Small makers of cosmetics and household liquids fill 60 ml bottles by hand. They want an enclosed filling and capping cell that takes empty bottles from their line, fills them, screws on caps fed in bulk, and hands the bottles back. We are a small machine builder, and each cell is made to order for one customer. Customers move the cell between lines, watch it from all four sides and reach in from each side to clear a jam. It is a middle-priced machine: it must look well in a showroom, but buyers compare quotes.

The bottle is square, 36 mm wide and 90 mm high to the neck's rim, with a Ø25 mm neck. Caps are ribbed, Ø29 × 16 mm and 3 g. Doses are 30 or 60 ml of water-thin, non-flammable product from a tank outside. The cell works indoors and is wiped down wet every day. The product changes often, so the path it takes must be quick to clean or replace.

| Target or limit | Value |
|---|---|
| Cells a year | 40 |
| Output, 60 ml / 30 ml | at least 20 / 25 bottles a minute |
| Cap torque | 2.5 N m |
| Length × width × height, with all handles and controls | at most 2,100 × 1,550 × 2,100 mm |
| Mass | at most 700 kg, rolled by hand on a level floor |
| Customer's belts, both at one long side | adjustable from 1,130 to 1,150 mm above the floor |
| Supplies | 220 V single phase, 16 A; air at 0.6 MPa |
| Reach through openings; stopping when a guard opens | ISO 13857; ISO 13855 |
| Spilt product, at the full filling rate | drains to one outlet and stays off the electrics |

The designer's answer:

## What the rate leaves for each station

Twenty bottles a minute is 3.0 s each, and 25 is 2.4 s. Filling is slowest. A pump of 3,000 ml/min gives 50 ml/s, so 60 ml takes 1.2 s. With 0.5 s to dive, 0.1 s to clear and 0.8 s to index, the cycle is 2.6 s, or 23 a minute. For 30 ml it is 2.0 s, or 30 a minute.

Six jobs are needed: load, check, fill, place cap, tighten, and eject.

## The main choices

| Choice | Taken | Weighed | Why it loses |
|---|---|---|---|
| Carrying bottles | dial with eight nests | straight chain of nests | six stations 161 mm apart make 805 mm, which fits, but the empty nests return underneath: ten or more nests and a second run to clean |
| Turning the dial | cam indexer | servo table | needs referencing and a third servo drive, and must hold still against cap torque |
| Nozzle lift | servo and ball screw | air cylinder | cannot follow the rising liquid |
| Pump | peristaltic | piston | valves and seals to strip at each change of product |
| Deck | 15 mm aluminium under 1 mm stainless, 96 kg before holes | 15 mm stainless, 236 kg | adds 140 kg and takes a 555 kg cell to 695 of the allowed 700 |

## A dial that yields to a hand

The nests stand on a Ø420 circle, which puts the stations 161 mm apart. Two of the eight positions stay free, between ejection and loading, so infeed and outfeed do not cross. Each acetal nest has flats 36.6 mm apart, which stop the bottle turning under the capper.

A 1,400 rpm motor through 25:1 turns the cam at 56 rpm. Its 270° of motion take 0.8 s, and the cam locks the dial in dwell. The loaded dial has about 0.3 kg m². With a modified-sine cam the peak is 5.5 × 0.785 / 0.8² = 6.7 rad/s², which takes 2 N m, and 2.5 is allowed with friction. A ball-detent limiter set to 15 N m sits between indexer and dial. It lets go at 15 / 0.2275 = 66 N at the nests' rim, and a switch then brakes the motor.

## Filling from under the deck

The lift hangs below the deck, away from spills. Only a Ø20 rod comes up, through an acetal bush with a wiper. The nozzle starts 10 mm above the bottle's underside and rises 100 mm, so it clears the rim by 20 mm. Product touches only the hoses and their barbs, a 316 nozzle and its screened tip.

## Caps, from heap to thread

A Ø370 vibrating bowl lifts the caps in single file and blows back those that lie open side up. The rest slide down a fixed 21° chute to a vibrating track, at whose end a fixed 90° vee centres the leading cap. A suction cup on two guided cylinders carries it 100 mm to the bottle. All its strokes add up to 4 × 0.25 + 2 × 0.33 = 1.7 s, inside the shortest cycle of 2.0 s; only placing needs the dial to stand.

The capper always travels 75 mm. Its chuck floats 20 mm on a 1.5 N/mm spring and follows the cap down the thread. A loose cap takes up 8 mm, which gives (11 + 8) × 1.5 = 28.5 N.

## What each axis needs and gets

| Axis | Needs | Gets |
|---|---|---|
| Dial | 2.5 N m to index; 3 N m capping reaction | 15 N m, limited |
| Nozzle lift | 20 N for about 2 kg, plus acceleration | 2π × 0.32 × 0.9 / 0.010 = 181 N |
| Cap transfer, cap lift, ejector | under 20 N | Ø16 at 0.6 MPa: 120 N out, 90 N back |
| Capper lift | 49 N up for about 5 kg; 46 N of spring down | Ø25: 295 N up, 227 N down, with a rod lock |
| Cap spindle | 2.5 N m | 0.64 × 5 × 0.94 = 3.0 N m |
| Belt | a few newtons of friction | 1.5 / 0.025 = 60 N |

A crossed roller ring carries the dial, and two 6002 bearings carry the spindle.

## Bottles in and out

Bottles step down 0.5 mm from infeed to nest, from nest to bridge plate and from there to the belt, 1,141.5 to 1,140 mm in all, so none catches an edge. A vibrating channel brings them in. The pusher puts them on a 104 mm belt, and a small conveyor takes them to the port. The gap from belt to belt is 28 mm, less than a bottle's 36.

Both ports are 84 × 157 mm and need 850 mm to any hazard. The nests are about 475 and 360 mm inside. Tunnels of 500 and 850 mm, bolted on in the line, bring these to 975 and 1,210. Off the line, clear covers go on the same studs. With neither in place, a coded switch stops the cell.

## Cabinet, deck and spills

The frame is 50 × 50 × 3 stainless tube. A cross member spans 1,020 mm. With 1,000 N in the middle it sees 255,000 / 7,900 = 32 MPa and sags at most 0.6 mm. Each castor is rated at 250 kg and carries about 175 kg of the allowed 700 on a level floor. Over a sill, two diagonal castors can carry nearly all of 555 kg, 278 each, so the cell must not be rolled across steps.

Every side has two glass doors. At the rear the lower glass is fixed, because the ports need a pane that stays put; the left side matches it. A full leaf weighs about 16 kg on hinges rated at 25 kg a pair.

A Ø490 tray under the Ø460 dial drains into a pan under the pump, and the pan into one unbroken pipe through the base. A Ø19 spout with 20 mm of head passes 0.6 × 284 mm² × 0.63 m/s = 6.4 l/min, and the pump gives 3.

## Pieces, materials and processes

At 40 a year no piece pays for a mould or die.

| Pieces | Material | Process and what it asks |
|---|---|---|
| Frame, door posts | 304 tube | sawn, drilled in jigs, welded; rivet nuts in thin walls |
| Panels, console, post covers | 304 sheet | laser-cut and folded |
| Drip tray | 304 sheet | spun from a ring, then welded to its collar and spout |
| Deck | 5052 plate | plasma-cut, drilled to a template |
| Dial, station plates | 6061 | routed or laser-cut, with jig-drilled fits |
| Nests, pusher | acetal | milled, few set-ups |
| Rods, spindle, posts | 303 or 6061 | turned |
| Chuck | phosphor bronze | turned; slides on the spindle |
| Door borders, roof | 5052 | laser-cut, edges broken, powder-coated |
| Glass, drives, cylinders, feeder motors, switchgear | – | bought |

## Wiring and moving lines

The switchgear stands on a backplate in the base, behind two filter grilles. The 24 V loads add up to 16.8 A on a 20 A supply. Cables run on trays hung under the deck, power and signals in separate bundles. Station lines rise through the indexer's Ø40 bore. The six that move are tied up a mast and cross in free bows, with a strain relief at each end.

## Building and servicing

The order is frame, deck, nozzle lift, belt conveyor, dial and stations, pump, feeders, wired backplate, welded canopy, glass, doors, panels. Screwed-up panels hang on pins when released, so one person can lift them off. The service panel with the console stays on, and the rear panel beside it gives access.

## Check

| Target | Verdict |
|---|---|
| 40 a year | met: no tooling beyond jigs and simple forms |
| 20 / 25 a minute | 23 / 30 calculated; to be tested. At 30 the capper's 1.2 s fills the whole dwell. Not counted are the dial motor's start and, if the nozzle stays at the liquid's level, 0.2 s more to clear; both targets leave 0.4 s a cycle for them |
| 2.5 N m | met, 3.0 |
| Size | met, 1,893 × 1,377 × 1,902 mm over handles, buttons and roof screws. In the line the outfeed's tunnel makes it 2,085 wide, over the 1,550: ask the buyer whether tunnels count; if so, the hazards need guards inside instead |
| 700 kg, rolled by hand | 555 kg estimated; weigh and roll the first cell |
| Belts at 1,130 to 1,150 mm | met, 1,141.5 in and 1,140 out |
| Supplies | met: 1,500 W / 220 V = 6.8 A, within 16 A at any power factor above 0.43; air at 0.6 MPa |
| ISO 13857 | met only with the tunnels, which are made for each line and aren't in the model yet. The outfeed's is 850 mm long for the sake of its belts: the transfer lies at 240 + 850 = 1,090 and all of the small belt at 850 or more. A tunnel of 600 mm would do for the nests, but would leave the transfer at about 840, 10 mm short, and the small belt up to 250 mm short. The longer one covers 250 mm more of the customer's belt |
| ISO 13855 | to be tested: the rear doors are 297 mm from the nests, 0.18 s at 1.6 m/s; dial and nozzle are estimated to stop in 0.12 s, and the air cylinders have still to be measured. The belts are nearer, the small one 124 mm below those doors' edge or 0.08 s, and their stops aren't worked out; whatever stops too late needs doors that lock |
| Spills | missed for a burst hose, which would wet the deck: it is sealed but has no drain of its own. Before release it needs a raised edge and an inlet at deck level into the same pipe, whose rim stands 10 mm above the deck. Both have to be worked out for 3 l/min, for doors that still shut and for a pool that stays below the cable holes in the 6 mm post plates, which lead down to the electrics; the model has neither. Met by calculation for overfilling, drips and leaking joints; leak-test the welds |
| Reach in from each side | doors on all four, but at the rear and the left only above 1,264 mm; try clearing a jam over that sill |
| Quick change of product | not shown: the hoses' ear clips must be cut off; choose reusable ones and time a change |
| Wet wiping | deck and glands are sealed; protection classes for the electrics above the deck, and for the panels' grilles and controls, have to be specified |
| Cost | not costed; parts and work must be priced before any quote |

The front and the right end have no stop button: the two are on the rear console and the left end, though opening a door also stops the cell. Whether they need one stays open until a risk assessment, due before release. Trade-offs remain. Another bottle shape needs new nests. The dose drifts as the pump hose ages and needs resetting.

design.py (build123d, millimetres) builds the pieces and their assembly, and ends with product, the parts list, where each made piece names the folder of its shop programs. Its other words: bodies: what moves as one, the first standing still; joins: how the copies of a body hold; joints: a tree, each at 0 in the pose drawn; stops: copies that meet at the end of a range; couples: gears, screws, belts and cables; springs: their two ends; cables: drawn only; order: each copy with the way it comes from, and how far; show: about six seconds of the product at work; bends: pressed aside as the other moves; yearly: how many are made in a year; spec: the ratings, loads, sizes and flows of such a product; drives: what moves each axis; tools: tool points with their payload. Part 1 of 8:

FILE: design.py
"""Enclosed rotary filling and capping cell: a glazed stainless cabinet with a cam-indexed dial, a cap feeder and an outfeed belt."""

from functools import cache
from math import atan2, copysign, cos, degrees, hypot, radians, sin, sqrt, tan

from build123d import *


def polar(r, angle):
    return r * cos(radians(angle)), r * sin(radians(angle))


def ring(r, count, start=0):
    return [polar(r, start + 360 * k / count) for k in range(count)]


def grid(xs, ys):
    return [(x, y) for x in xs for y in ys]


def both(size):
    return -size, size


# ---------------------------------------------------------------- Standard sizes

PITCH = {3: 0.5, 4: 0.7, 5: 0.8, 6: 1, 8: 1.25, 10: 1.5, 12: 1.75}  # ISO metric coarse
CLEAR = {3: 3.4, 4: 4.5, 5: 5.5, 6: 6.6, 8: 9, 10: 11, 12: 13.5}  # ISO 273, medium
CAP_HEAD = {3: (5.5, 2.5), 4: (7, 3), 5: (8.5, 4), 6: (10, 5), 8: (13, 6), 10: (16, 8), 12: (18, 10)}  # ISO 4762: head, key
BUTTON_HEAD = {3: (5.7, 2), 4: (7.6, 2.5), 5: (9.5, 3), 6: (10.5, 4), 8: (14, 5), 10: (17.5, 6)}  # ISO 7380: head, key
HEX = {4: (7, 2.8, 3.2), 5: (8, 3.5, 4.7), 6: (10, 4, 5.2), 8: (13, 5.3, 6.8)}  # ISO 4017 and 4032: key, head, nut
# ISO 7093, ISO 7089, DIN 6340, DIN 7349: bore, outside, thickness
WASHER = {"Nest": (5.3, 15, 1.2), "Guide rail": (6.4, 18, 1.6), "Bush": (4.3, 9, 0.8), "Belt guide": (4.3, 12, 1), "Pusher": (5.3, 10, 1), "Cradle clamp": (8.4, 23, 4), "Console": (6.4, 17, 3), "Idler": (12.2, 30, 2)}
BONDED_SEAL = (6.2, 13, 1.5)
RIVET_NUT = {4: (6, 9, 5), 5: (7, 10, 6), 6: (9, 12, 7)}  # thin head, knurled: hole, length as set, thread
SUNK_HEAD = 2.24  # ISO 10642: head over thread diameter
DRILL_POINT = 118
LEAD_IN = 0.5
EDGE_BREAK = 0.3  # on cut edges that a hand meets
UP, DOWN, RIGHT, LEFT, BACK, FORE = (0, 0, 1), (0, 0, -1), (1, 0, 0), (-1, 0, 0), (0, 1, 0), (0, -1, 0)
ON_BASE = (Align.CENTER, Align.CENTER, Align.MIN)
HANGING = (Align.CENTER, Align.CENTER, Align.MAX)

# ---------------------------------------------------------------- Outside

LENGTH, WIDTH, HEIGHT = 1800, 1170, 1900
CORNER_R = 70
SEAM = 160  # from a corner to the panels and doors
FRAME_Z, BAND_Z, BAND_H = 130, 875, 50
FRAME_TOP = BAND_Z + BAND_H
SKIN_T, PANEL_T, BRACKET_T = 1.5, 1.2, 3
HALVES = (LENGTH / 2, WIDTH / 2)  # of a long and of a short side
# A side's frame has x along it and y inward: front, right, rear, left. A corner's frame has x and y inward.
SIDES = [Rot(0, 0, 90 * k) * Pos(0, -HALVES[1 - k % 2]) for k in range(4)]
CORNERS = [side * Pos(-HALVES[k % 2], 0) for k, side in enumerate(SIDES)]

# ---------------------------------------------------------------- Frame and deck

TUBE, TUBE_WALL, TUBE_R = 50, 3, 5
RAIL_IN = 50  # from the skin to a rail's middle
RAIL_FACE, RAIL_END = RAIL_IN - TUBE / 2, RAIL_IN + TUBE / 2
CROSS_X = (-700, -180, 340)
BACKPLATE_SCREW_Y, WALL_SCREW_Y = 225, (330, 460)
PANEL_SCREW_X = ((-600, -140, 140, 600), both(300))
PANEL_PIN_X = (PANEL_SCREW_X[0], both(250))
CHANNEL_SCREW_X = ((-700, 0, 700), both(400))
FLOOR_SCREW_X = (-780, 100, 780)
FLOOR_T, FLOOR_Z = 1, FRAME_Z + TUBE
PAD, PAD_T = 40, 12
DECK_PADS = grid((-640, 0, 640), both(WIDTH / 2 - RAIL_IN)) + grid(both(LENGTH / 2 - RAIL_IN), both(300)) + grid(CROSS_X[1:], [0])
DECK_T, DECK_IN, DECK_R, SHEATH_T, SHEATH_RIM = 15, 19, 50, 1, 26
SHEATH_PLAY, SHEATH_WIRE_PLAY = 1, 3  # its holes are so much wider than the deck's; most at the cable bushes under the post plates, which lie farthest apart
DECK_Z = FRAME_TOP + PAD_T
TOP = DECK_Z + DECK_T + SHEATH_T  # the working surface

# ---------------------------------------------------------------- Castors

CASTOR_IN, CASTOR_PLATE, CASTOR_PLATE_T = 112, 85, 10
CASTOR_HOLES = grid(both(28), both(28))
CASTOR_TOP, CASTOR_TOP_T, CASTOR_RACE_D, CASTOR_RACE_Z = 76, 4, 60, 114
WHEEL_D, WHEEL_W, WHEEL_TRAIL, AXLE_D = 80, 34, 28, 10
CASTOR_TURNS = (-90, -80, 150, 180)

# ---------------------------------------------------------------- Cabinet skins and light band

PANEL_GAP, PANEL_LIP, PANEL_EDGE = 1.5, 64, 20
PANEL_Z = (FRAME_Z - PANEL_T, BAND_Z - PANEL_GAP)
HANGER_D, HANGER_NECK, HANGER_HEAD, HANGER_STEPS = 14, 10, 22, (5, 8.15, 10, 12.5)  # collar, neck, seat and head end so far under the rail
RIB_T, RIB_Z = 3, 850
GRILLE, GRILLE_T, GRILLE_CUT, GRILLE_DEEP, SLATS = 240, 10, 223, 26, 14
GRILLE_AT = ((-316, 640), (-495, 385))  # outlet, fan
FAN_D, FAN_DEEP = 172, 55
TYPE_PLATE, TYPE_PLATE_T, TYPE_PLATE_AT = (78, 82), 0.5, (116, 818)
DIFFUSER_T, CHANNEL_T = 5, 2
LED_W, LED_T = 10, 2
BAND_WIRE_X, BAND_WIRE_Y, BAND_WIRE_D = 88, 10, 8
# Service panel, console and left panel
SERVICE_T = 2
BUTTON_HOLE, BUTTON_M = 22.5, 22  # IEC 60947-5-1
LEFT_STOP_AT, ISOLATOR_AT, AIR_IN_AT = (-200, 790), (620, 700), (90, 340)
PANEL_GLANDS = ((620, 280), (230, 580))  # mains, and the dump valve's lead
GLAND_M, AIR_IN_M = 16, 20
CONSOLE_X, CONSOLE_W, CONSOLE_Z, CONSOLE_DEEP, CONSOLE_LEAN = 120, 220, (640, 1040, 1255), 110, 18  # z: foot, knee, top
CONSOLE_SCREWS, CONSOLE_WIRE_Z, CONSOLE_SPACER_D = grid(both(85), (670, 840)), 710, 12
CONSOLE_SLOPE = Pos(0, CONSOLE_Z[1], CONSOLE_DEEP) * Rot(-CONSOLE_LEAN, 0, 0)
SCREEN_AT, SCREEN_CUT, SCREEN_FACE = (0, 135), (192, 138), (204, 150)  # up the slope
STOP_AT, RESET_AT = (-50, 990), (50, 990)

# ---------------------------------------------------------------- Posts and roof

ROOF_T = 2
CANOPY_TOP = HEIGHT - ROOF_T
POST_Z = FRAME_TOP + 1
POST_H = CANOPY_TOP - POST_Z
POST_MIDDLE = POST_Z + POST_H / 2
LENS_END, LENS_T, LENS_RETURN = 82, 3, 15
CHEEK_END = SEAM - 2
SEAL_IN = 16  # from the skin to the faces on which the doors close
UPRIGHT, UPRIGHT_WALL, UPRIGHT_R = 40, 2, 3
REVEAL = 192  # from a corner to the door opening
UPRIGHT_AT = (REVEAL - UPRIGHT / 2, SEAL_IN + UPRIGHT / 2)
POST_PLATE_T, POST_PLATE_CUT, POST_PLATE_SPLAY = 6, 60, 66
UPRIGHT_Z = (TOP + POST_PLATE_T, CANOPY_TOP - POST_PLATE_T)
POST_SCREWS, POST_WIRE_AT, WIRE_HOLE = [(120, 55), (55, 120)], (102, 102), 25
COVER_SPLAY, COVER_START = 68, 20
COVER_SCREW_Z = (1130, 1410, 1695, 1843)
LAMP_W, LAMP_Z, LAMP_R, LAMP_LAP = 140, (1000, 1845), 20, 12
LIGHT_BAR_AT, LIGHT_BAR_W, LIGHT_BAR_T, POST_LED_L = 68, 40, 3, 850
HEAD_RAIL_Z = CANOPY_TOP - UPRIGHT / 2
ROOF_BAR_X = both(300)
ROOF_SCREW_X = ((-600, -200, 200, 600), both(200))

# ---------------------------------------------------------------- Doors

DOOR_GAP = 2
DOOR_Z = (FRAME_TOP + DOOR_GAP, CANOPY_TOP - DOOR_GAP)
DOOR_W = tuple(half - SEAM - 2 * DOOR_GAP for half in HALVES)
BORDER, BORDER_T, GLASS_T = 56, 3, 8
GLASS_IN = BORDER_T + GLASS_T
DOOR_SWING = 100
SILL_TOP = 1262  # at the rear and the left the glazing is fixed up to here, with shorter leaves above
LEAF_Z = 2 * [DOOR_Z[0]] + 2 * [SILL_TOP + DOOR_GAP]  # the leaves' lower edges, side by side
HINGE_Z = (POST_Z + 127, CANOPY_TOP - 127)
UPPER_HINGE_Z, PANE_CLAMP_Z = (1320, HINGE_Z[1]), (HINGE_Z[0], 1225)
DOOR_KNOB_AT, DOOR_KNOB_D, DOOR_KNOB_H = (28, 1310), 25, 25
PORT_W, PORT_Z, PORT_R, PORT_PAD_L, PORT_PAD_T = 84, 1105, 8, 68, 6
PORT_COVER_W, PORT_COVER_Z, PORT_COVER_T = 156, (1040, SILL_TOP - DOOR_GAP), 6
PORT_SWITCH_Z, PORT_SWITCH, PORT_TAG, PORT_SWITCH_HOLES, PORT_SWITCH_LUG = 1060, (25, 15, 72), (25, 6, 28), both(26), 3  # high, thick, long
PORT_STUDS = grid(both(64), [1215]) + grid(PORT_SWITCH_HOLES, [PORT_SWITCH_Z])  # the lower two also hold the switch
HINGE_H, HINGE_REACH, HINGE_OUT, KNUCKLE_D, KNUCKLE_H, HINGE_PIN = 48, 54, 8, 12, 26, 6
HINGE_BASE_W, HINGE_BASE_T, HINGE_LUG, HINGE_SCREWS = 19, 4, 10, grid([-13], both(14))
HINGE_BLOCK_W, HINGE_BLOCK_T = 48, 10
HANDLE_X, HANDLE_Z, HANDLE_CENTRES = 52, 1091, 192
HANDLE_D, HANDLE_L, HANDLE_OUT, HANDLE_POST_D = 16, 285, 58, 12
GLASS_HOLE, GLASS_WASHER_D, GLASS_WASHER_T = 8, 20, 2
SEAL_W, SEAL_T, SEAL_Z, JAMB_SEAL_L = 12, 7, (938, 1878), (650, 390)  # a shut leaf squeezes the strips to 5
SWITCH_X, SWITCH_L, SWITCH_W, SWITCH_H, SWITCH_HOLES = 50, 60, 28, 15, both(20)

# ---------------------------------------------------------------- A1: indexer and dial

DIAL_AT, STATIONS, NEST_R = (200, 60), 8, 210
LOAD, CHECK, FILL, PLACE, CAP, EJECT = 135, 180, 225, 270, 315, 0  # stations, anticlockwise from +x
INDEXER, INDEXER_H, INDEXER_PLATE_D, INDEXER_PLATE_H = 220, 115, 190, 135
INDEXER_BOLTS, INDEXER_DOWELS = grid(both(94), both(94)), [(-60, -94), (60, -94)]
FOLLOWER_R, FOLLOWER_D, CAM_D, CAM_L, CAM_H, CAM_SHAFT_D = 63, 16, 70, 80, 52, 20
TAPER_D, TAPER_W, TAPER_X = 47, 15, 85  # 30204
RACE_D, RACE_W = (150, 186), 18
CENTRE_BORE, CENTRE_D, CENTRE_SCREWS, TABLE_DOWELS, TABLE_DOWEL_SEAT = 40, 76, ring(28, 4, 45), ring(28, 2, 90), 10
WORM_X, WORM_CENTRES, WORM_RATIO, WORM_D = 154, 40, 25, 17
WORM_BOX_W, INDEXER_EDGE = 78, 3
FLAG_X, FLAG_R, FLAG_T, DWELL, DWELL_SWITCH_R, FLAG_COVER_D, FLAG_COVER_T = -126, 24, 4, 90, 18, 60, 3
DIAL_MOTOR_D, DIAL_MOTOR_Y = 124, (133, 313)
HUB_R, HUB_DOWEL_AT, HUB_SLOT_PLAY = 85, 30, 1.5
HUB_SPIGOT, HUB_SPIGOT_H, HUB_SCREWS, HUB_DOWELS, HUB_DOWEL_SEAT = 154, 4, ring(HUB_R, 6), ring(HUB_R, 2, HUB_DOWEL_AT), 10
DIAL_BORE = HUB_SPIGOT + 0.2  # clears the spigot, so that the dowels alone place the dial
HUB_SLOT = [polar(HUB_R + play, HUB_DOWEL_AT + 180) for play in both(HUB_SLOT_PLAY)]  # the centres of its round ends
BELT_Z, STEP_DOWN = 1140, 0.5  # a bottle steps down from tray to nest, to dead plate, to belt
WORK_Z = BELT_Z + 2 * STEP_DOWN
NEST_FLOOR, DIAL_T, DIAL_D = 8, 12, 460
NEST_Z = WORK_Z - NEST_FLOOR
DIAL_Z = NEST_Z - DIAL_T
LIMITER_H, LIMITER_TORQUE = DIAL_Z - TOP - INDEXER_PLATE_H, 15  # N m: 66 N at the nests' rim; an index takes 2.5 N m, and capping 3
LIMITER_RING_Z, LIMITER_LIFT = 4, 3  # the ring stands free over the indexer's plate, and lifts when the limiter trips
LIMITER_GAP = 0.5  # between the lifted ring and the flange, which turns over it once tripped
LIMITER_CORE_D, LIMITER_RING_T, LIMITER_NUT_D, LIMITER_NUT_T, LIMITER_GRIP, LIMITER_SCREWS, LIMITER_DOWELS = 112, 6, 132, 5, 13, ring(47, 6), ring(47, 2, 30)
UPSTAND_D, UPSTAND_W, UPSTAND_H = 310, 16, 10
UPSTAND_SCREWS, DIAL_DRAINS, DIAL_DRAIN_D = ring((UPSTAND_D - UPSTAND_W) / 2, STATIONS), ring(164, STATIONS, 180 / STATIONS), 14
NEST_BACK, NEST_H, NEST_FOOT, NEST_NOTCH, NEST_PLAY, NEST_GAP, NEST_FLARE = -47, 32, -21, 22, 0.6, 1, 13
RIM_R, RIM_GAP = 227.5, 2  # the nests' rim is flush with a seated bottle
NEST_SCREWS, NEST_PINS = grid([-38], both(45)), grid([-38], both(25))
TABLE_D, TABLE_Z, TABLE_T, CENTRE_POST_D = 320, WORK_Z + 5, 12, 72
TABLE_TOP = TABLE_Z + TABLE_T
GUIDE_R, GUIDE_W, GUIDE_Z, GUIDE_T, GUIDE_ARC = 228.7, 18, 1176, 10, (147, 345)
GUIDE_POST_R, GUIDE_POST_D, GUIDE_POST_AT = 272, 16, (160, 247.5, 315)

# The work: a 60 ml square bottle with a screw cap
BOTTLE, BOTTLE_R, BOTTLE_BODY, BOTTLE_H, NECK_D = 36, 6, 66, 90, 25
CAP_D, CAP_H, CAP_WALL, CAP_LOOSE = 29, 16, 2, 6  # CAP_LOOSE: how far a cap stands proud until it is screwed down
CAP_MOUTH, NECK_LIP = 1, 0.8  # the lead-ins ahead of their threads
CAP_TOP = WORK_Z + BOTTLE_H + CAP_WALL + CAP_LOOSE

# ---------------------------------------------------------------- Drip tray, spill pan and drain

DRIP_D, DRIP_H, DRIP_T, DRIP_R, DRIP_Z = 490, 20, 1.5, 6, 1099  # inside; z: under its middle
DRIP_FALL, DRIP_LOW_AT, DRIP_SPOUT_R, DRIP_SPOUT_L = 3, 205, 226, 85  # it falls by 3 degrees toward this angle, away from the motor
COLLAR_D, COLLAR_WALL, COLLAR_PLAY, COLLAR_TOP = 200, 2, 0.6, DIAL_Z - 3
SADDLE_Z, SADDLE_W, SADDLE_FLANGE, SADDLE_SCREW_X, SADDLE_SCREW_DROP = TOP + INDEXER_H, 212, (80, 28), both(25), 16
TRIP_Z, TRIP_M, TRIP_L, TRIP_GAP, TRIP_TAB_W = TOP + INDEXER_PLATE_H + LIMITER_RING_Z, 8, 40, 1, 20  # the switch looks at the ring's lower edge
TRIP_SEAT_R = INDEXER / 2 + BRACKET_T
TRIP_REACH = TRIP_SEAT_R - INDEXER_PLATE_D / 2 - TRIP_GAP
SPOUT_D, SPOUT_WALL = 22, 1.5  # passes 6 l/min before tray or pan runs over; the pump gives 3
DRAIN_AT, DRAIN_Z, DRAIN_HOLE = (15, -40), (FRAME_Z + 5, TOP + 10), 32
SPILL_X, SPILL_W, SPILL_H, SPILL_T, SPILL_SEAM = (-305, -40), 108, 20, 1.5, 0.2  # x: the centres of its round ends, from the drain
SPILL_Z, SPILL_FALL, SPILL_SPOUT_L = DRAIN_Z[1] + 2, 2, 12
SPILL_LEGS, SPILL_LEG, SPILL_LEG_T, SPILL_LEG_HOLE = ((-280, -1), (-90, -1), (-150, 1)), (20, 24, 32), 2, 15  # x and side; wide, long, high

# ---------------------------------------------------------------- A2: nozzle lift and pump

NOZZLE_STROKE, NOZZLE_D, NOZZLE_WALL, NOZZLE_L, NOZZLE_TIP, NOZZLE_SET = 100, 10, 1.5, 120, WORK_Z + 10, 8
TIP_L, TIP_M, TIP_THREAD, TIP_BORE = 8, 8, 6, 6
ROD_R, ROD_D, ROD_PILOT, ROD_PILOT_L, ROD_PIN_D, ROD_PIN_L, ROD_PIN_AT = 310, 20, 14, (24, 13), 4, 28, 6
NOZZLE_ARM_Z, NOZZLE_ARM_T, NOZZLE_ARM_W = 1240, 12, 28
BUSH_FLANGE, BUSH_FLANGE_T, BUSH_D, BUSH_H, BUSH_SPIGOT, BUSH_SCREWS = 56, 8, 32, 30, 28, ring(22, 3, 30)
GASKET_T, GASKET_SET = 1, 0.8  # free, and as squeezed
BUSH_Z = TOP + GASKET_SET
WIPER_CORD, WIPER_GROOVE, WIPER_Z = 2, (23.5, 2.65), 22  # O-ring 20 x 2
LIFT_FACE, LIFT_PLATE_T, LIFT_PLATE_X, LIFT_PLATE_Z = 46, 12, (-22, 110), 650
LIFT_SCREWS = grid((10, 70), [LIFT_FACE + LIFT_PLATE_T / 2])
RAIL_X, RAIL_W, RAIL_Z, RAIL_L, RAIL_HOLES = 38, 15, 746, 172, (26, 86, 146)  # HGR15
RUNNER_W, RUNNER_L, RUNNER_H, RUNNER_HOLES = 34, 61.4, 28, grid(both(13), both(13))  # HGH15CA
OVERTRAVEL = round((RAIL_L - RUNNER_L - NOZZLE_STROKE) / 2, 1)  # from each end of the working stroke to its buffer
CARRIAGE_X, CARRIAGE_W, CARRIAGE_H, CARRIAGE_Z = (-18, 104), 36, 40, 762
BALL_SCREW_X, BALL_SCREW_D, BALL_SCREW_LEAD, BALL_SCREW_Z = 80, 12, 10, (682, 927)
BALL_NUT_D, BALL_NUT_FLANGE_T, BALL_NUT_HOLES = 24, 10, [polar(16, a) for a in (45, 135, 225, 315)]  # SFU1210
SHELF_T, SHELF_W, SHELF_FRONT, SHELF_SCREWS = 12, 56, -28, both(18)
SUPPORT_Z, SUPPORT_D, SUPPORT_L, SUPPORT_FLANGE_T, SUPPORT_HOLES, LOCK_NUT_H = 722, 34, 17, 10, ring(21, 4, 45), 8  # FK10
SERVO_Z, SERVO_SIZE, SERVO_L, SERVO_PILOT, SERVO_SHAFT, SERVO_HOLES = 654, 40, 100, 30, 8, ring(23, 2, 45)  # 40 mm servo flange
LIFT_COUPLING_Z, LIFT_COUPLING_D, LIFT_COUPLING_L = 667, 20, 28
CLAMP_GRIP, CLAMP_END = 2.5, 5
BUMPER_D, BUMPER_H = 16, 20
BUMPER_Z = (RAIL_Z - BUMPER_D / 2, RAIL_Z + RAIL_L + BUMPER_D / 2)
LIMIT_Z = (RAIL_Z + 3, RAIL_Z + RAIL_L - 3)  # each sees the runner 3 before its buffer, outside the working stroke
SENSOR, SENSOR_HOLES = (20, 31, 11), grid([-6], both(12.7))  # block sensor with two M3 holes 25.4 apart
LIFT_COVER_T, LIFT_COVER_Y, LIFT_COVER_Z, LIFT_COVER_SCREW_Z = 1, -34, (660, 920), (690, 850)
PUMP_AT, PUMP_H, PUMP_FLANGE, PUMP_HOLES, PUMP_MOTOR, PUMP_HEAD_D = (-290, 20), 85, 90, grid(both(38), both(38)), 57, 76
PUMP_FLANGE_T, PUMP_FEET = 4, grid(both(38), [30])
HOSE_D, HOSE_X, HOSE_Z, HOSE_CLIP_Y, CLIP_H = 12, -400, 1020, (140, 360), 20  # the suction hose, from the rear pane; clips keep it off the deck

# ---------------------------------------------------------------- A3, A4, A5, A7: guided cylinders

# width, thickness, length less stroke, plate width, plate depth, plate thickness, gap, guide rods apart, guide rod, piston rod, bore
SLIDE_16 = dict(w=64, t=33, dead=33, plate=(62, 25, 8), gap=5, apart=46, guide=10, rod=8, bore=16, m=5, holes=grid(both(27), both(8)))
SLIDE_25 = dict(w=93, t=42, dead=70, plate=(91, 38, 10), gap=6, apart=64, guide=16, rod=12, bore=25, m=6, holes=grid(both(39), both(13)))
SLIDE_SIDE_HOLES = grid(both(12), (-18, -62))  # across, and back from the body's front
SLIDE_BASE_HOLES, LOCK_PORT_Z = grid(both(41), both(15)), -48  # air at this port holds the rod lock open
SLIDE_HEAD = SLIDE_16["gap"] + SLIDE_16["plate"][2]
TRANSFER_STROKE, CAP_LIFT_STROKE, CAPPER_STROKE, EJECT_STROKE = 100, 50, 75, 100
COLUMN_D, COLUMN_L, COLUMN_X = 30, 260, both(72)
FOOT_D, FOOT_T, FOOT_BOSS, FOOT_H, FOOT_SCREWS, FOOT_SET_Z = 70, 10, 44, 35, ring(28.5, 3, 60), 24
HEAD_PLATE_X, HEAD_PLATE_W, HEAD_PLATE_T = (-95, 93), 70, 12
TRANSFER_Z = TABLE_TOP + COLUMN_L + HEAD_PLATE_T + SLIDE_16["t"] / 2
CUP_OFFSET, CUP_D, CUP_H, CUP_ARM_T, ADAPTER_T, ADAPTER_W = 75, 20, 30, 10, 10, 66
CAP_LIFT_X = NEST_R - CUP_OFFSET
CUP_HOLDER_H, CUP_PRESS = 16, 1.5  # the bellows gives by so much on a cap
CUP_ARM_Z = CAP_TOP + CAP_LIFT_STROKE + CUP_H - CUP_PRESS
CAP_LIFT_Z = CUP_ARM_Z + CUP_ARM_T + SLIDE_HEAD  # the front of its body
ADAPTER_X = CAP_LIFT_X - SLIDE_16["t"] / 2 - ADAPTER_T
EJECT_FRONT, EJECT_SPACER_T, PUSHER_T, PUSHER_EAR_T, PUSHER_W, TONGUE_W, TONGUE_Z = 164, 10, 10, 5, 34, 18, WORK_Z + 6
EJECT_Z = TABLE_TOP + EJECT_SPACER_T + SLIDE_16["t"] / 2
EJECT_PUSH = EJECT_FRONT + SLIDE_HEAD + PUSHER_T + EJECT_STROKE - (NEST_R - BOTTLE / 2)  # leaves a bottle 22 inside the belt's edge
SENSOR_H, SENSOR_BRACKET_W, SENSOR_FEET = 68, 36, grid(both(8), [20])

# ---------------------------------------------------------------- A6: capping spindle

CAPPER_OFFSET, CARRIER_T, CARRIER_NOSE, CAPPER_RISER_T = 80, 12, 44, 20
CARRIER_Z = TABLE_TOP + SLIDE_25["dead"] + 2 * CAPPER_STROKE + SLIDE_25["gap"] + SLIDE_25["plate"][2] + CAPPER_RISER_T
CAPPER_Z = CARRIER_Z + CARRIER_T  # heights along the spindle count from here
SPINDLE_HOUSING_D, SPINDLE_HOUSING_H, SPINDLE_NOSE_D, SPINDLE_NOSE_Z = 84, 60, 50, -33
GEARBOX_PILOT, GEARBOX_SHAFT, GEARBOX_HOLES, GEARBOX_L, GEARBOX_RATIO, CAPPER_SERVO, CAPPER_SERVO_L = 50, 14, ring(35, 4, 45), 75, 5, 60, 95  # 60 mm servo flange
SPINDLE_BEARING, SPINDLE_BEARING_Z, SPINDLE_RING_D = (15, 32, 9), (-29, 0), 20.4  # 6002
SPINDLE_SEAT = SPINDLE_BEARING[0] + 0.01  # m5, ground
SPINDLE_D, SPINDLE_COLLAR, SPINDLE_Z = 12, 20, (-96, -35, 30)  # tip, collar, top
SHAFT_CIRCLIP_T, SHAFT_GROOVE_W, SHAFT_GROOVE_D = 1, 1.1, 14.3  # DIN 471 15
BORE_CIRCLIP_T, BORE_GROOVE_W, BORE_GROOVE_D = 1.2, 1.3, 33.7  # DIN 472 32
SPINDLE_COUPLING_Z, SPINDLE_COUPLING_D, SPINDLE_COUPLING_L, COUPLING_ROOM = 16, 30, 32, 42
CHUCK_Z, CHUCK_D, CHUCK_CUP, CHUCK_NECK, CHUCK_H, LINER_D, LINER_H, LINER_SET_Z = -132, 44, 20, 22, 58, 36, 14, 9
CHUCK_FLOAT, LINER_FLOOR = 20, 2  # at the cylinder's full stroke a loose cap takes 8 of the float, and one perched on the neck's rim 16
CHUCK_SEATED = CAP_TOP - CAP_LOOSE - (CAPPER_Z - CAPPER_STROKE + CHUCK_Z + LINER_H - LINER_FLOOR)  # what a tight cap takes
DRIVE_PIN_D, DRIVE_PIN_Z = 4, -82
DRIVE_PIN_HOLE, DRIVE_SLOT_W = DRIVE_PIN_D - 0.02, DRIVE_PIN_D + 0.2  # a solid dowel, tight in the spindle and free in the chuck
SPRING_D, SPRING_WIRE, SPRING_FREE, SPRING_COILS = 17, 1.5, 50, 8  # 16 N as fitted, 28 on a loose cap, 46 at the end of the float

# ---------------------------------------------------------------- Bowl feeder

BOWL_AT, BOWL_D, BOWL_Z, BOWL_H, BOWL_T, BOWL_FLOOR_T = (-545, -82), 370, 1195, 150, 1.2, 2
BOWL_R = BOWL_D / 2 - BOWL_T  # inside
BOWL_TAIL, TAIL_FOOT, BOWL_START, BOWL_WINDOW = 110, 45, 282, 308  # the tail leaves at 270 degrees; angles of the wall's start and of the outlet's end
LANE_W, LANE_T, LANE_PITCH, LANE_TURNS, LANE_NOTCH = 30, 2, 60, 2, 16
OUTLET_H = BOWL_FLOOR_T + LANE_PITCH * LANE_TURNS
CONE_D, CONE_H, CONE_RIM, CONE_RELIEF = 250, 15, (12, 4), 0.6
BOWL_SPOKES, BOWL_SPOKE_W, BOWL_SPOKE_R, BOWL_SPOKE_FILLET = 3, 12, (20, 110), 6  # in the floor, inside the cone's land
WIPER_AT, WIPER_W, WIPER_T, WIPER_OVER, SELECT_AT = (65, 90, 102), 28, 5, 19, 96  # angles on the top turn
BLOW_PIPE_D, BLOW_PIPE_L, BLOW_OVER, FIBRE_L, FIBRE_REACH = 4, 24, 8, 14, 5
CHUTE_T, CHUTE_WALL, CHUTE_LANE, CHUTE_GAP = 1.5, 14, 32, 2
DRIVE_D, DRIVE_FOOT_D, DRIVE_FOOT_H, DRIVE_FEET = 260, 40, 22, ring(95, 3, 90)
DRIVE_BASE_H, DRIVE_PLATE_T, PACK_R, PACK_LEAN, LEAF, MAGNET_GAP = 70, 20, 95, 15, (95, 50, 6), 0.6
FEEDER_WIRE_AT = (0, -45)
HOUSING_X, HOUSING_Y, HOUSING_DEEP, HOUSING_TOP, HOUSING_SLOPE, HOUSING_T = -745, (-240, 80), 68, 1344, 80, 1.5
HOUSING_FEET, HOUSING_WIRE_Y, FOOT_BAR_T = (-170, 30), -70, 6
HOUSING_SPACERS = [(-205, 1000), (50, 1000), (-140, 1310), (50, 1310)]
FEED_CONTROL_AT, FEED_CONTROL, FEED_CONTROL_HOLES = (-60, 1130), (170, 120), grid(both(70), both(45))
CONDUIT_AT, CONDUIT_D, CONDUIT_WALL, CONDUIT_R, CONDUIT_BEND, CONDUIT_RISE, CONDUIT_END = (-590, -255), 28, 1.5, 56, 125, (-36, 14), 44
CONDUIT_FLANGE_D, CONDUIT_FLANGE_T, CONDUIT_SCREWS = 66, 4, ring(25, 2, 90)

# ---------------------------------------------------------------- Cap track

TRACK_Y = DIAL_AT[1] - NEST_R - TRANSFER_STROKE
TRACK_X, TRACK_W, TRACK_H, TRACK_GROOVE, TRACK_DEEP = (-197, 172), 45, 22, 31, 10
TRACK_FLOOR = CAP_TOP - CAP_H
TRACK_Z = TRACK_FLOOR + TRACK_DEEP - TRACK_H
VIBRATOR_X, VIBRATOR, VIBRATOR_TOP_T, VIBRATOR_FEET, VIBRATOR_HOLES = 35, (140, 56, 88), 12, both(30), both(45)
TRACK_SHELF_X, TRACK_SHELF_W, TRACK_SHELF_T = (-58, 105), 88, 12
TRACK_SHELF_Z = TRACK_Z - VIBRATOR[2] - TRACK_SHELF_T
STAND_T, STAND_FEET, STAND_SCREWS = 10, (-80, 70), (72, 94)
STAND_SLOPE = [(-120, 87), (-85, 108), (58, TRACK_SHELF_Z - TOP)]
BEAM_X, BEAM_Z, BEAM_T = (-58, 400), (1222, 1307), 12
BEAM_FACE = TRACK_Y - TRACK_SHELF_W / 2
BEAM_HOLES = grid([42], range(1233, 1298, 16))
GUARD_X, GUARD_Z, GUARD_T, GUARD_NOTCH = (-500, 375), (1192, 1345), 3, (-60, 110)
GUARD_FOLD_X, GUARD_FOLD = (-425, 100), 25
GUARD_SCREWS = [(258, 1256), (292, 1256), (325, 1256), (258, 1232), (5, 1295)]
AMPLIFIERS = grid((240, 312, 340), [1290])
BLOCK_X, BLOCK_Z, BLOCK_DEEP, BLOCK_SCREWS, BLOCK_SET_Z = (145, 246), (1212, 1272), 46, grid((206, 233), [1246]), 1230
BEAM_COLUMN_AT, BEAM_COLUMN_L = (170, BEAM_FACE - BLOCK_DEEP / 2), 300
ESCAPEMENT_X, ESCAPEMENT_Z, ESCAPEMENT_BACK, VEE_R = (174, 246), (1208, 1256), 12, 8
STRUT_T, STRUT_SCREW_X, STRUT_SCREW_Z = 6, -46, (1292, 1240)
STRUT = [(-58, 1105), (-34, 1105), (-34, 1180), (5, 1218), (-34, 1272), (-34, 1307), (-58, 1307)]
JET_VALVE_Z = 1045
LEVEL_X, PICK_FIBRE_X, FIBRE_OVER = -120, -4, 5  # fibres that see a full track, and a cap ready to pick

# ---------------------------------------------------------------- Infeed tray

TRAY_R, TRAY_T, TRAY_FLOOR, TRAY_WALL = (RIM_R + RIM_GAP, 735), 25, 4, 4
TRAY_LANE, TRAY_FEED_R, TRAY_MITRE = 38, 500, LOAD - 90
QUEUE_SENSOR_R, QUEUE_SENSOR_H, QUEUE_SENSOR_M, QUEUE_SENSOR_L = 606, 15, 8, 30
TRAY_Z = WORK_Z + STEP_DOWN - TRAY_FLOOR
TRAY_STAND_W, TRAY_STAND_L, TRAY_STAND_FEET, TRAY_STAND_Z, TRAY_STUD_OUT = 110, 130, grid(both(45), both(74)), TOP + 14, 27

# ---------------------------------------------------------------- Outfeed conveyor

CONVEYOR_X, CONVEYOR_Y, CONVEYOR_W = 517, (-468, 340), 110  # between the side rails
SIDE_RAIL_T, SIDE_RAIL_H = 10, 55
RAIL_OUT = CONVEYOR_W / 2 + SIDE_RAIL_T
BELT_W, BELT_T, ROLLER_D, ROLLER_Y = 104, 2, 50, (-438, 312)
ROLLER_Z = BELT_Z - BELT_T - ROLLER_D / 2
CROWN, CROWN_FLAT = 0.4, 36  # both rollers fall by so much from a straight middle to their ends, which centres the belt
SIDE_RAIL_Z = BELT_Z - BELT_T - SIDE_RAIL_H
DRUM_SHAFT, DRUM_FLATS, DRUM_M, DRUM_STUB = 12, 10, 10, 8
IDLER_BEARING, IDLER_RING_D, IDLER_COLLAR, IDLER_SPACER_T, IDLER_SHORT = (12, 28, 8), 17.1, 16, 1, 0.5  # 6001
BED_Y, BED_T, BED_SCREW_Y = (-405, 278), 12, (-340, -30, 230)
SOLE_Y, SOLE_W, SOLE_T, SOLE_SCREW_Y = (-435, 305), 140, 12, (-400, -60, 260)
SOLE_Z = SIDE_RAIL_Z - SOLE_T
CRADLE_Y, CRADLE_Z, CRADLE_SCREWS, CRADLE_SLOTS = (-330, 295), 985, grid(both(30), (-300, 270)), ((-290, -130), (85, 240))
KNOB_Y, KNOB_Z, KNOB_D, KNOB_STEM = (-210, -138, 160, 232), 1035, 44, 22
CONVEYOR_FOOT_Y, CONVEYOR_FOOT_T, CONVEYOR_FOOT_TOP, CONVEYOR_FEET = (-310, 255), 12, 1062, (-270, 215)
TENSION_PLATE, TENSION_T, TENSION_SCREW_Y, TENSION_TRAVEL = ((-48, 20), 40), 8, -30, 6
TAKE_UP_Y, TAKE_UP_BAR, TAKE_UP_L, TAKE_UP_OUT, TAKE_UP_HOLES = 250, 12, 34, 5.5, both(11)
END_COVER_Z, END_COVER_SCREWS = (1035, 1136), grid([-457], (1097, 1125))
CRADLE_SLOT_W, CRADLE_CLAMP_Y = 12, (KNOB_Y[0], KNOB_Y[-1])  # screws clamp the inner side
JACK_Y, JACK_OUT, JACK_L, JACK_LUG, JACK_LUG_Z = (-300, 196), 17, 45, (26, 18, 6), CRADLE_Z + 3  # they level the belt to the nests, 2 up or down
OUTFEED_T, OUTFEED_W, OUTFEED_Y, OUTFEED_TAPER = BELT_T - STEP_DOWN, 76, (ROLLER_Y[1] + 12.5, WIDTH / 2 - BORDER_T), (345, 375)
OUTFEED_GAP = 28  # from belt to belt; a bottle is longer, so that one of them always has it
OUTFEED_BELT_W, OUTFEED_BELT_T, OUTFEED_ROLLER_D, OUTFEED_SIDES = 50, 1, (8, 24), (26, 36)  # nose and drive roller
OUTFEED_AXES = [(y, BELT_Z - OUTFEED_BELT_T - d / 2) for y, d in zip((ROLLER_Y[1] + OUTFEED_GAP, OUTFEED_Y[1] - 14), OUTFEED_ROLLER_D)]
OUTFEED_SCREW_X, OUTFEED_SCREW_Y = sum(OUTFEED_SIDES) / 2, (360, 450)
BELT_LANE, BELT_GUIDE_Y, BELT_GUIDE_T, BELT_GUIDE_HOLE, GUIDE_SPACER = 48, (84, 120, 140), 10, 5, (4.3, 10, 4)  # y: tip, full width, end of the lead-in
BELT_GUIDE_SCREWS = grid([RAIL_OUT - SIDE_RAIL_T / 2], (140, 300)) + [(OUTFEED_SCREW_X, 540)]  # two in each side rail, and one in the outfeed
DEAD_PLATE_W, DEAD_PLATE_SCREWS = 100, [DIAL_AT[1] + y for y in both(40)]
PORT_X = (DIAL_AT[0] + (HALVES[1] - BORDER_T - GLASS_T / 2 - DIAL_AT[1]) / tan(radians(LOAD)), CONVEYOR_X)  # where infeed and outfeed meet the rear pane

# ---------------------------------------------------------------- Electrical bay and air

BAY_SHIM, BAY_SHIM_T = 25, 3  # the walls slide in with this gap over them, which is then packed
BAY_Z = (FLOOR_Z + FLOOR_T, BAND_Z - BAY_SHIM_T)
BACKPLATE_X, BACKPLATE_Y, BACKPLATE_T, BAY_FLANGE = (-790, -158), -250, 2, 45
WALL_X, WALL_Y, WALL_T = -152, (254, 505), 2
DIN_X, DIN_Z, DIN_SCREW_X = (-770, -290), (290, 795), both(225)
DIN_W, DIN_H, DIN_T, DIN_WEB = 35, 7.5, 1, 27  # EN 60715
DUCT_Z, DUCT_W, DUCT_H, DUCT_T, DUCT_SCREW_X = (415, 705), 40, 80, 2, both(215)  # 55 clear of the drives, 42 of the supply
BAY_WINDOW = ((-280, -195), (380, 740))  # cables pass the backplate here
# On the rails: name, x, rail, width, height, depth
RAIL_GEAR = {"Mains terminals": (-735, 0, 50, 50, 45), "Main breaker": (-680, 0, 36, 85, 72), "Contactor": ((-620, -570), 0, 45, 77, 86), "Power supply": (-490, 0, 86, 125, 128),
             "Fuse terminals": (-370, 0, 140, 60, 60), "Controller": (-690, 1, 150, 90, 83), "Safety relay": (-590, 1, 23, 99, 114), "Signal terminals": (-400, 1, 200, 50, 45)}
# Screwed to the plate: x, width, height, depth
DRIVE_Z, DRIVE_EAR, EAR_T = 560, 8, 3
PLATE_GEAR = {"Mains filter": (-740, 50, 100, 45), "Inverter": (-655, 72, 128, 130), "Servo drive": ((-570, -505), 45, 140, 150)}
BOARD_AT, BOARD, BOARD_T, BOARD_HOLES, STANDOFF_D, STANDOFF_H = (-385, DRIVE_Z), (100, 70), 1.6, grid(both(45), both(30)), 4.2, 10
BOARD_R, LIGHT_SUPPLY_X, LIGHT_INPUT_X, LIGHT_CHANNELS = 3, -25, 15, {-25: 52, -5: 32, 15: 32}  # outlets of band, posts and lamps: x, watts
MANIFOLD_AT, MANIFOLD, MANIFOLD_HOLES, VALVES, VALVE_PITCH = (380, 700), (150, 60, 22), grid(both(68), both(20)), 6, 20
AIR_UNIT_AT, AIR_UNIT_HOLES = (260, 430), [(-2, 32), (-20, -32)]  # outside, on the service panel
GLAND_DECK_M, HOUSING_GLAND_M = 16, 25
LEAD_D, LEAD_H, LEAD_CLIP_X = 5, CLIP_H - 3, (-350, -170)  # the track vibrator's lead, over the deck
EARTH_AT, DECK_EARTH_AT, HOUSING_EARTH_AT, LUG_T, LUG_REACH = (-735, 210), (-620, 150), (-20, 1020), 1, 14
PANEL_EARTH_AT = ((-690, 300), (0, 700), (-100, 700), (-300, 600), (450, 700))
STUD_FLANGE_D, STUD_FLANGE_T, TRIM_T = 12, 1.5, 1.5

# ---------------------------------------------------------------- Cable ways

WAY_W, WAY_T, WAY_EDGE, WAY_DROP, WAY_HANGER_AT = 100, 1.5, 15, 120, 41  # trays that hang under the deck
WAY_Z, TIE_D, TIE_PITCH, TIE_ROWS = DECK_Z - WAY_DROP, 8, 100, (-30, 2, 30)
SPINE_X, SPINE_Y, SPINE_L, SPINE_HANGERS = -35, 40, 855, grid((80, 630), both(WAY_HANGER_AT))  # two lengths, which meet at this x
BRANCH_L, BRANCH_HANGERS, BRANCHES = 400, grid(both(130), [-WAY_HANGER_AT]), grid((-843, 265, 770), [-1]) + grid((-775, -540, -300, -20, 200, 500, 770), [1])  # x, and side of the spine
RISER_X, RISER_Y, RISER_Z, RISER_T, RISER_R = sum(BAY_WINDOW[0]) / 2, BACKPLATE_Y + 60, (205, 235), 2, 20  # z: its foot on the backplate
RISER_HANGERS, RISER_SCREWS = grid([-WAY_HANGER_AT], (-140, -40)), grid(both(30), [RISER_Z[0] + 12])
MAST_R, MAST_AT, MAST_L, MAST_ARMS = 70, 200, 400, (-10, -70)  # its gland plates point toward capper and cap lift
CABLE_POST_AT, CABLE_POST_D, CABLE_POST_L, CABLE_POST_ARM = (-50, 34), 16, 260, 229  # on the capper's carrier
ADAPTER_TOP, ADAPTER_TAP_X, ADAPTER_ARM = 17, 15, -28
GLAND_PLATE_W, GLAND_PLATE_T, GLAND_REACH, LOOP_GLAND_M, LOOP_GLAND_H = 32, 6, 45, 20, 30


# ================================================================ Features that many pieces share


def level(points, z):
    return [(x, y, z) for x, y in points]


def seen(frame, points):
    """Points of a frame, in the plan of the frame that it stands in."""
    return [tuple((frame * Pos(x, y)).position)[:2] for x, y in points]


def toward(way, points):
    """A place at each point, with its -z along way."""
    return [Plane(origin=p, z_dir=-Vector(way)).location for p in points]


def block(xs, ys, zs, mode=Mode.ADD):
    """A box between two values of x, y and z."""
    with Locations((min(xs), min(ys), min(zs))):
        Box(abs(xs[1] - xs[0]), abs(ys[1] - ys[0]), abs(zs[1] - zs[0]), align=Align.MIN, mode=mode)


def boss(way, points, d, length, mode=Mode.ADD):
    """A round from each point along way."""
    with Locations(*toward(way, points)):
        Cylinder(d / 2, length, align=HANGING, mode=mode)


def drill(way, points, d, depth):
    boss(way, points, d, depth, Mode.SUBTRACT)


def through(points, d, plane=Plane.XY):
    """Holes through everything, square to the plane."""
    with Locations(*[plane.location * Pos(x, y) for x, y in points]):
        Hole(d / 2)


def nut_holes(way, points, m, wall):
    drill(way, points, RIVET_NUT[m][0], wall)


def tap(way, points, m, depth):
    """Blind threads, drilled three pitches deeper."""
    core, deep = (m - PITCH[m]) / 2, depth + 3 * PITCH[m]
    drill(way, points, m, depth)
    drill(way, points, 2 * core, deep)
    with Locations(*[place * Pos(0, 0, -deep) for place in toward(way, points)]):
        Cone(0, core, core / tan(radians(DRILL_POINT / 2)), align=HANGING, mode=Mode.SUBTRACT)


def sink(way, points, d, mouth):
    """90 degree countersinks on holes of diameter d."""
    with Locations(*toward(way, points)):
        Cone(d / 2, mouth / 2, (mouth - d) / 2, align=HANGING, mode=Mode.SUBTRACT)


def countersunk(way, points, m, depth):
    drill(way, points, CLEAR[m], depth)
    sink(way, points, CLEAR[m], SUNK_HEAD * m)


def counterbored(way, points, m, depth):
    drill(way, points, CLEAR[m], depth)
    drill(way, points, 2 * m, m + 0.5)


def outline(points, radius=0, plane=Plane.XY):
    """A polygon with rounded corners."""
    with BuildSketch(plane) as sketch:
        turning = sum(a[0] * b[1] - a[1] * b[0] for a, b in zip(points, [*points[1:], points[0]]))
        Polygon(*(points if turning > 0 else points[::-1]), align=None)
        if radius:
            fillet(sketch.vertices(), radius)
    return sketch.sketch


def oblong(xs, ys, radius=0, plane=Plane.XY):
    return outline([(xs[0], ys[0]), (xs[1], ys[0]), (xs[1], ys[1]), (xs[0], ys[1])], radius, plane)


def slots(ends, width, plane=Plane.XY):
    """Round-ended slots along x, each as (from, to, y) of its centres."""
    with BuildSketch(plane) as sketch:
        for a, b, y in ends:
            with Locations(((a + b) / 2, y)):
                SlotCenterToCenter(abs(b - a), width)
    return sketch.sketch


def turned(points):
    """Half the section of a round piece, as (radius, z), to revolve about z."""
    return outline(points, plane=Plane.XZ)


def tube_section(size, wall, radius, plane=Plane.XY):
    with BuildSketch(plane) as sketch:
        RectangleRounded(size, size, radius)
        RectangleRounded(size - 2 * wall, size - 2 * wall, radius - wall, mode=Mode.SUBTRACT)
    return sketch.sketch


def folded(line, t, radii=None, plane=Plane.XY):
    """The section of a folded sheet. line is one of its faces, with the metal on its left; the inside radii are t unless given."""
    points = [Vector(p) for p in line]
    ways = [(b - a).normalized() for a, b in zip(points, points[1:])]
    lefts = [Vector(-w.Y, w.X) for w in ways]
    shifts = [lefts[0], *[(a + b) / (1 + a.dot(b)) for a, b in zip(lefts, lefts[1:])], lefts[-1]]
    other = [p + s * t for p, s in zip(points, shifts)]
    outside = [a.cross(b).Z > 0 for a, b in zip(ways, ways[1:])]
    radii = radii or [t] * len(outside)
    with BuildSketch(plane) as sketch:
        with BuildLine():
            FilletPolyline(*points, radius=[r + t * out for r, out in zip(radii, outside)])
            FilletPolyline(*other, radius=[r + t * (not out) for r, out in zip(radii, outside)])
            Line(points[0], other[0])
            Line(points[-1], other[-1])
        make_face()
    return sketch.sketch


def flange(start, end, t, depth, plane=Plane.XY):
    """Folds a flange up from a sheet that lies on the plane; start to end is its outer edge, with the sheet on the left."""
    a, b = plane.from_local_coords(start), plane.from_local_coords(end)
    way = (b - a).normalized()
    across = Plane(origin=a, x_dir=way.cross(plane.z_dir), z_dir=-way)
    extrude(folded([(-3 * t, 0), (0, 0), (0, depth)], t, plane=across), amount=(b - a).length, dir=way)

def break_edges(rim, size):
    """A size of 0 leaves them as cut, for the blank."""
    if size:
        chamfer(rim, size)


def pan(corners, t, depths, plane=Plane.XY):
    """A sheet with a flange on every edge; its corners run anticlockwise, and stay open as reliefs."""
    points = [Vector(p) for p in corners]
    ways = [(b - a).normalized() for a, b in zip(points, [*points[1:], points[0]])]
    lefts = [Vector(-w.Y, w.X) for w in ways]
    inner = [p + (a + b) / (1 + a.dot(b)) * 3 * t for p, a, b in zip(points, [lefts[-1], *lefts], lefts)]
    extrude(outline([(p.X, p.Y) for p in inner], plane=plane), amount=t, dir=plane.z_dir)
    for a, b, left, depth in zip(inner, [*inner[1:], inner[0]], lefts, depths):
        flange(a - left * 3 * t, b - left * 3 * t, t, depth, plane)


# ================================================================ Standard parts


@cache
def make_screw(name):
    kind, size = name.split(" M")
    m, length = map(int, size.split("x"))
    tip = min(0.12 * m, 0.6)
    shank = [(m / 2, tip - length), (m / 2 - tip, -length), (0, -length)]
    if kind == "ISO4762":
        (d, key), top = CAP_HEAD[m], m
        head = [(0.45 * d, top), (d / 2, 0.9 * top), (d / 2, 0), (m / 2, 0)]
    elif kind == "ISO7380":
        (d, key), top = BUTTON_HEAD[m], 0.55 * m
        head = [(0.22 * d, top), (0.36 * d, 0.72 * top), (0.45 * d, 0.4 * top), (d / 2, 0.15 * top), (d / 2, 0), (m / 2, 0)]
    elif kind == "ISO10642":
        key, top = BUTTON_HEAD[m][1], 0
        head = [(SUNK_HEAD * m / 2, 0), (m / 2, -(SUNK_HEAD - 1) * m / 2)]
    else:
        key, top, head = m / 2, 0, [(m / 2, 0)]
    with BuildPart() as screw:
        revolve(turned([(0, top), *head, *shank]), Axis.Z)
        with BuildSketch(Plane.XY.offset(top)):
            RegularPolygon(key / 2, 6, major_radius=False)
        extrude(amount=-0.6 * key, mode=Mode.SUBTRACT)
    return screw.part


def hexagon(key, height):
    with BuildSketch() as sketch:
        RegularPolygon(key / 2, 6, major_radius=False)
    extrude(sketch.sketch, amount=height)


@cache
def make_hex_screw(name):
    m, length = map(int, name.split(" M")[1].split("x"))
    with BuildPart() as screw:
        Cylinder(m / 2, length, align=HANGING)
        chamfer(screw.edges().sort_by(Axis.Z)[0], 0.6)
        hexagon(*HEX[m][:2])
    return screw.part


@cache
def make_nut(m):
    with BuildPart() as nut:
        hexagon(HEX[m][0], HEX[m][2])
        Hole(m / 2)
    return nut.part


@cache
def make_dowel(name):
    d, length = map(int, name.split()[1].split("x"))
    with BuildPart() as dowel:
        Cylinder(d / 2, length, align=ON_BASE)
        chamfer(dowel.edges().filter_by(GeomType.CIRCLE), 0.1 * d)
    return dowel.part


def sleeve(bore, d, length):
    with BuildPart() as part:
        Cylinder(d / 2, length, align=ON_BASE)
        Hole(bore / 2)
    return part.part


@cache
def make_washer(name):
    return sleeve(*WASHER[name])


@cache
def make_rivet_nut(m):
    # The thin head and the fold behind the wall are left off
    hole, length, thread = RIVET_NUT[m]
    with BuildPart() as nut:
        Cylinder(hole / 2, length, align=HANGING)
        Hole(m / 2)
        drill(DOWN, [(0, 0, 0)], m + 0.4, length - thread)
    return nut.part


@cache
def make_spring_pin(d, length):
    """ISO 8750, as squeezed into its hole; it is 0.25 larger when free."""
    with BuildPart() as pin:
        Cylinder(d / 2, length, align=ON_BASE)
        chamfer(pin.edges().filter_by(GeomType.CIRCLE), 0.08 * d)
        Hole(d / 4)
    return pin.part


def bar(wide, thick, long):
    """A bought strip along x, lying on z = 0."""
    with BuildPart() as part:
        Box(long, wide, thick, align=ON_BASE)
    return part.part


# ================================================================ Frame


def rail(half):
    """Starts a frame tube along x, between two legs of a side."""
    extrude(tube_section(TUBE, TUBE_WALL, TUBE_R, Plane.YZ), amount=half - RAIL_END, both=True)


def top_rail(side):
    with BuildPart() as tube:
        rail(HALVES[side])
        nut_holes(BACK, [(x, -TUBE / 2, 0) for x in CHANNEL_SCREW_X[side]], 5, TUBE_WALL)
        nut_holes(UP, [(x, 0, -TUBE / 2) for x in PANEL_PIN_X[side]], 6, TUBE_WALL)
    return tube.part


@cache
def make_leg(edge=EDGE_BREAK):
    with BuildPart() as leg:
        extrude(tube_section(TUBE, TUBE_WALL, TUBE_R), amount=FRAME_TOP - FRAME_Z)
        break_edges(leg.edges().group_by(Axis.Z)[0], edge)
    return leg.part


@cache
def make_long_top_rail():
    return top_rail(0)


@cache
def make_short_top_rail():
    return top_rail(1)


@cache
def make_long_bottom_rail():
    with BuildPart() as tube:
        rail(HALVES[0])
        nut_holes(UP, [(x, 0, -TUBE / 2) for x in PANEL_SCREW_X[0]], 6, TUBE_WALL)
        nut_holes(DOWN, [(x, 0, TUBE / 2) for x in FLOOR_SCREW_X], 5, TUBE_WALL)
    return tube.part


@cache
def make_short_bottom_rail():
    with BuildPart() as tube:
        rail(HALVES[1])
        nut_holes(UP, [(x, 0, -TUBE / 2) for x in PANEL_SCREW_X[1]], 6, TUBE_WALL)
    return tube.part


@cache
def make_cross_member():
    with BuildPart() as tube:
        rail(HALVES[1])
        nut_holes(DOWN, [(x, 0, TUBE / 2) for y in (BACKPLATE_SCREW_Y, *WALL_SCREW_Y) for x in both(y)], 5, TUBE_WALL)
    return tube.part


@cache
def make_castor_plate():
    with BuildPart() as plate:
        extrude(oblong(*[(RAIL_END - CASTOR_IN, RAIL_END - CASTOR_IN + CASTOR_PLATE)] * 2, 5), amount=CASTOR_PLATE_T)
        through(CASTOR_HOLES, 8)
    return plate.part


@cache
def make_deck_pad():
    with BuildPart() as pad:
        extrude(oblong(both(PAD / 2), both(PAD / 2 - 5), 3), amount=PAD_T)
        through([(0, 0)], 10)
    return pad.part


@cache
def make_corner_rib():
    """Fills the gap between a leg and its corner cover."""
    with BuildPart() as rib:
        with BuildSketch() as sketch:
            Polygon((SKIN_T, SKIN_T), (RAIL_END, SKIN_T), (RAIL_END, RAIL_FACE), (RAIL_FACE, RAIL_FACE), (RAIL_FACE, RAIL_END), (SKIN_T, RAIL_END), align=None)
            fillet(sketch.vertices().sort_by_distance((0, 0))[0], CORNER_R - SKIN_T)
            fillet(sketch.vertices().sort_by_distance((RAIL_FACE, RAIL_FACE))[0], TUBE_R - 1)
        extrude(amount=RIB_T)
    return rib.part


@cache
def make_floor_pan():
    with BuildPart() as floor:
        extrude(oblong(both(HALVES[0] - RAIL_END - 6), both(HALVES[1] - RAIL_FACE - 8), 5), amount=FLOOR_T)
        through(FLOOR_SCREWS + BAY_SCREWS, CLEAR[5])
        through([DRAIN_AT], DRAIN_HOLE)
    return floor.part


@cache
def make_deck():
    with BuildPart() as deck:
        extrude(oblong(both(HALVES[0] - DECK_IN), both(HALVES[1] - DECK_IN), DECK_R), amount=DECK_T)
        countersunk(DOWN, level(DECK_PADS, DECK_T), 10, DECK_T)
        for d, points in DECK_TAPS + DECK_HOLES + DECK_DOWELS:
            through(points, d)
        through([DECK_EARTH_AT] + WAY_HANGERS, 5)  # the sheath covers these
    return deck.part


@cache
def make_deck_sheath():
    """Lies upside down on z = 0, with its rim folded up."""
    a, b = (half - SEAL_IN for half in HALVES)
    x, y = (half - REVEAL + 10 for half in HALVES)
    with BuildPart() as sheath:
        extrude(oblong(both(HALVES[0] - DECK_IN), both(HALVES[1] - DECK_IN), DECK_R), amount=SHEATH_T)
        for start, end in (((-x, -b), (x, -b)), ((a, -y), (a, y)), ((x, b), (-x, b)), ((-a, y), (-a, -y))):
            flange(start, end, SHEATH_T, SHEATH_RIM)
        for d, points in [(CLEAR[m], points) for m, points in DECK_TAPS + DECK_DOWELS] + DECK_HOLES:
            through([(u, -v) for u, v in points], d + (SHEATH_WIRE_PLAY if points is POST_WIRES else SHEATH_PLAY))
    return sheath.part


# ================================================================ Castors


@cache
def make_castor_top():
    with BuildPart() as top:
        extrude(oblong(both(CASTOR_TOP / 2), both(CASTOR_TOP / 2), 8), amount=-CASTOR_TOP_T)
        boss(DOWN, [(0, 0, 0)], CASTOR_RACE_D, FRAME_Z - CASTOR_RACE_Z)
        boss(DOWN, [(0, 0, 0)], 16, FRAME_Z - CASTOR_RACE_Z + 14)  # kingpin
        boss(DOWN, [(0, 0, CASTOR_RACE_Z - FRAME_Z - 14.1)], 24, 3)
        boss(DOWN, [(0, 0, 0)], 16, FRAME_Z - CASTOR_RACE_Z + 15)
        through(CASTOR_HOLES, CLEAR[8])
    return top.part


@cache
def make_castor_fork():
    """Stands on the floor under its swivel, trailing along x, with the brake pedal over the wheel."""
    axle, crown, half = (WHEEL_TRAIL, WHEEL_D / 2), CASTOR_RACE_Z - 14, WHEEL_W / 2 + 1
    cheek = [(-24, crown + 4), (-20, 78), (axle[0] - 10, axle[1] - 11), (axle[0] + 13, axle[1] - 11), (axle[0] + 9, 78), (axle[0] + 12, crown + 4)]
    pedal = [(20, 102), (52, 100), (66, 88), (88, 90)]
    with BuildPart() as fork:
        boss(UP, [(0, 0, crown)], CASTOR_RACE_D + 2, CASTOR_RACE_Z - crown)
        for y in (half, -half - 3):
            extrude(outline(cheek, 4, Plane.XZ.offset(y)), amount=3)
        extrude(folded(pedal, 3, plane=Plane.XZ), amount=half, both=True)
        for y in both(half / 2):  # two beads stiffen the pedal
            extrude(folded([(x - 1, z + 2) for x, z in pedal[1:]], 3, plane=Plane.XZ.offset(y)), amount=3, both=True)
        boss(BACK, [(axle[0], -half - 6, axle[1])], AXLE_D, 2 * half + 12)
        boss(BACK, [(axle[0], y, axle[1]) for y in (-half - 6, WHEEL_W / 2 + 0.1)], 16, 6.9)
        drill(UP, [(0, 0, crown)], 16.1, CASTOR_RACE_Z - crown)
    return fork.part


@cache
def make_castor_wheel():
    with BuildPart() as wheel:
        Cylinder(WHEEL_D / 2, WHEEL_W)
        fillet(wheel.edges().filter_by(GeomType.CIRCLE), 8)
        for z in both(WHEEL_W / 2 - 2):
            with BuildSketch(Plane.XY.offset(z)):
                Circle(28)
                Circle(12, mode=Mode.SUBTRACT)
            extrude(amount=2, both=True, mode=Mode.SUBTRACT)
        Hole(AXLE_D / 2 + 0.05)
    return wheel.part
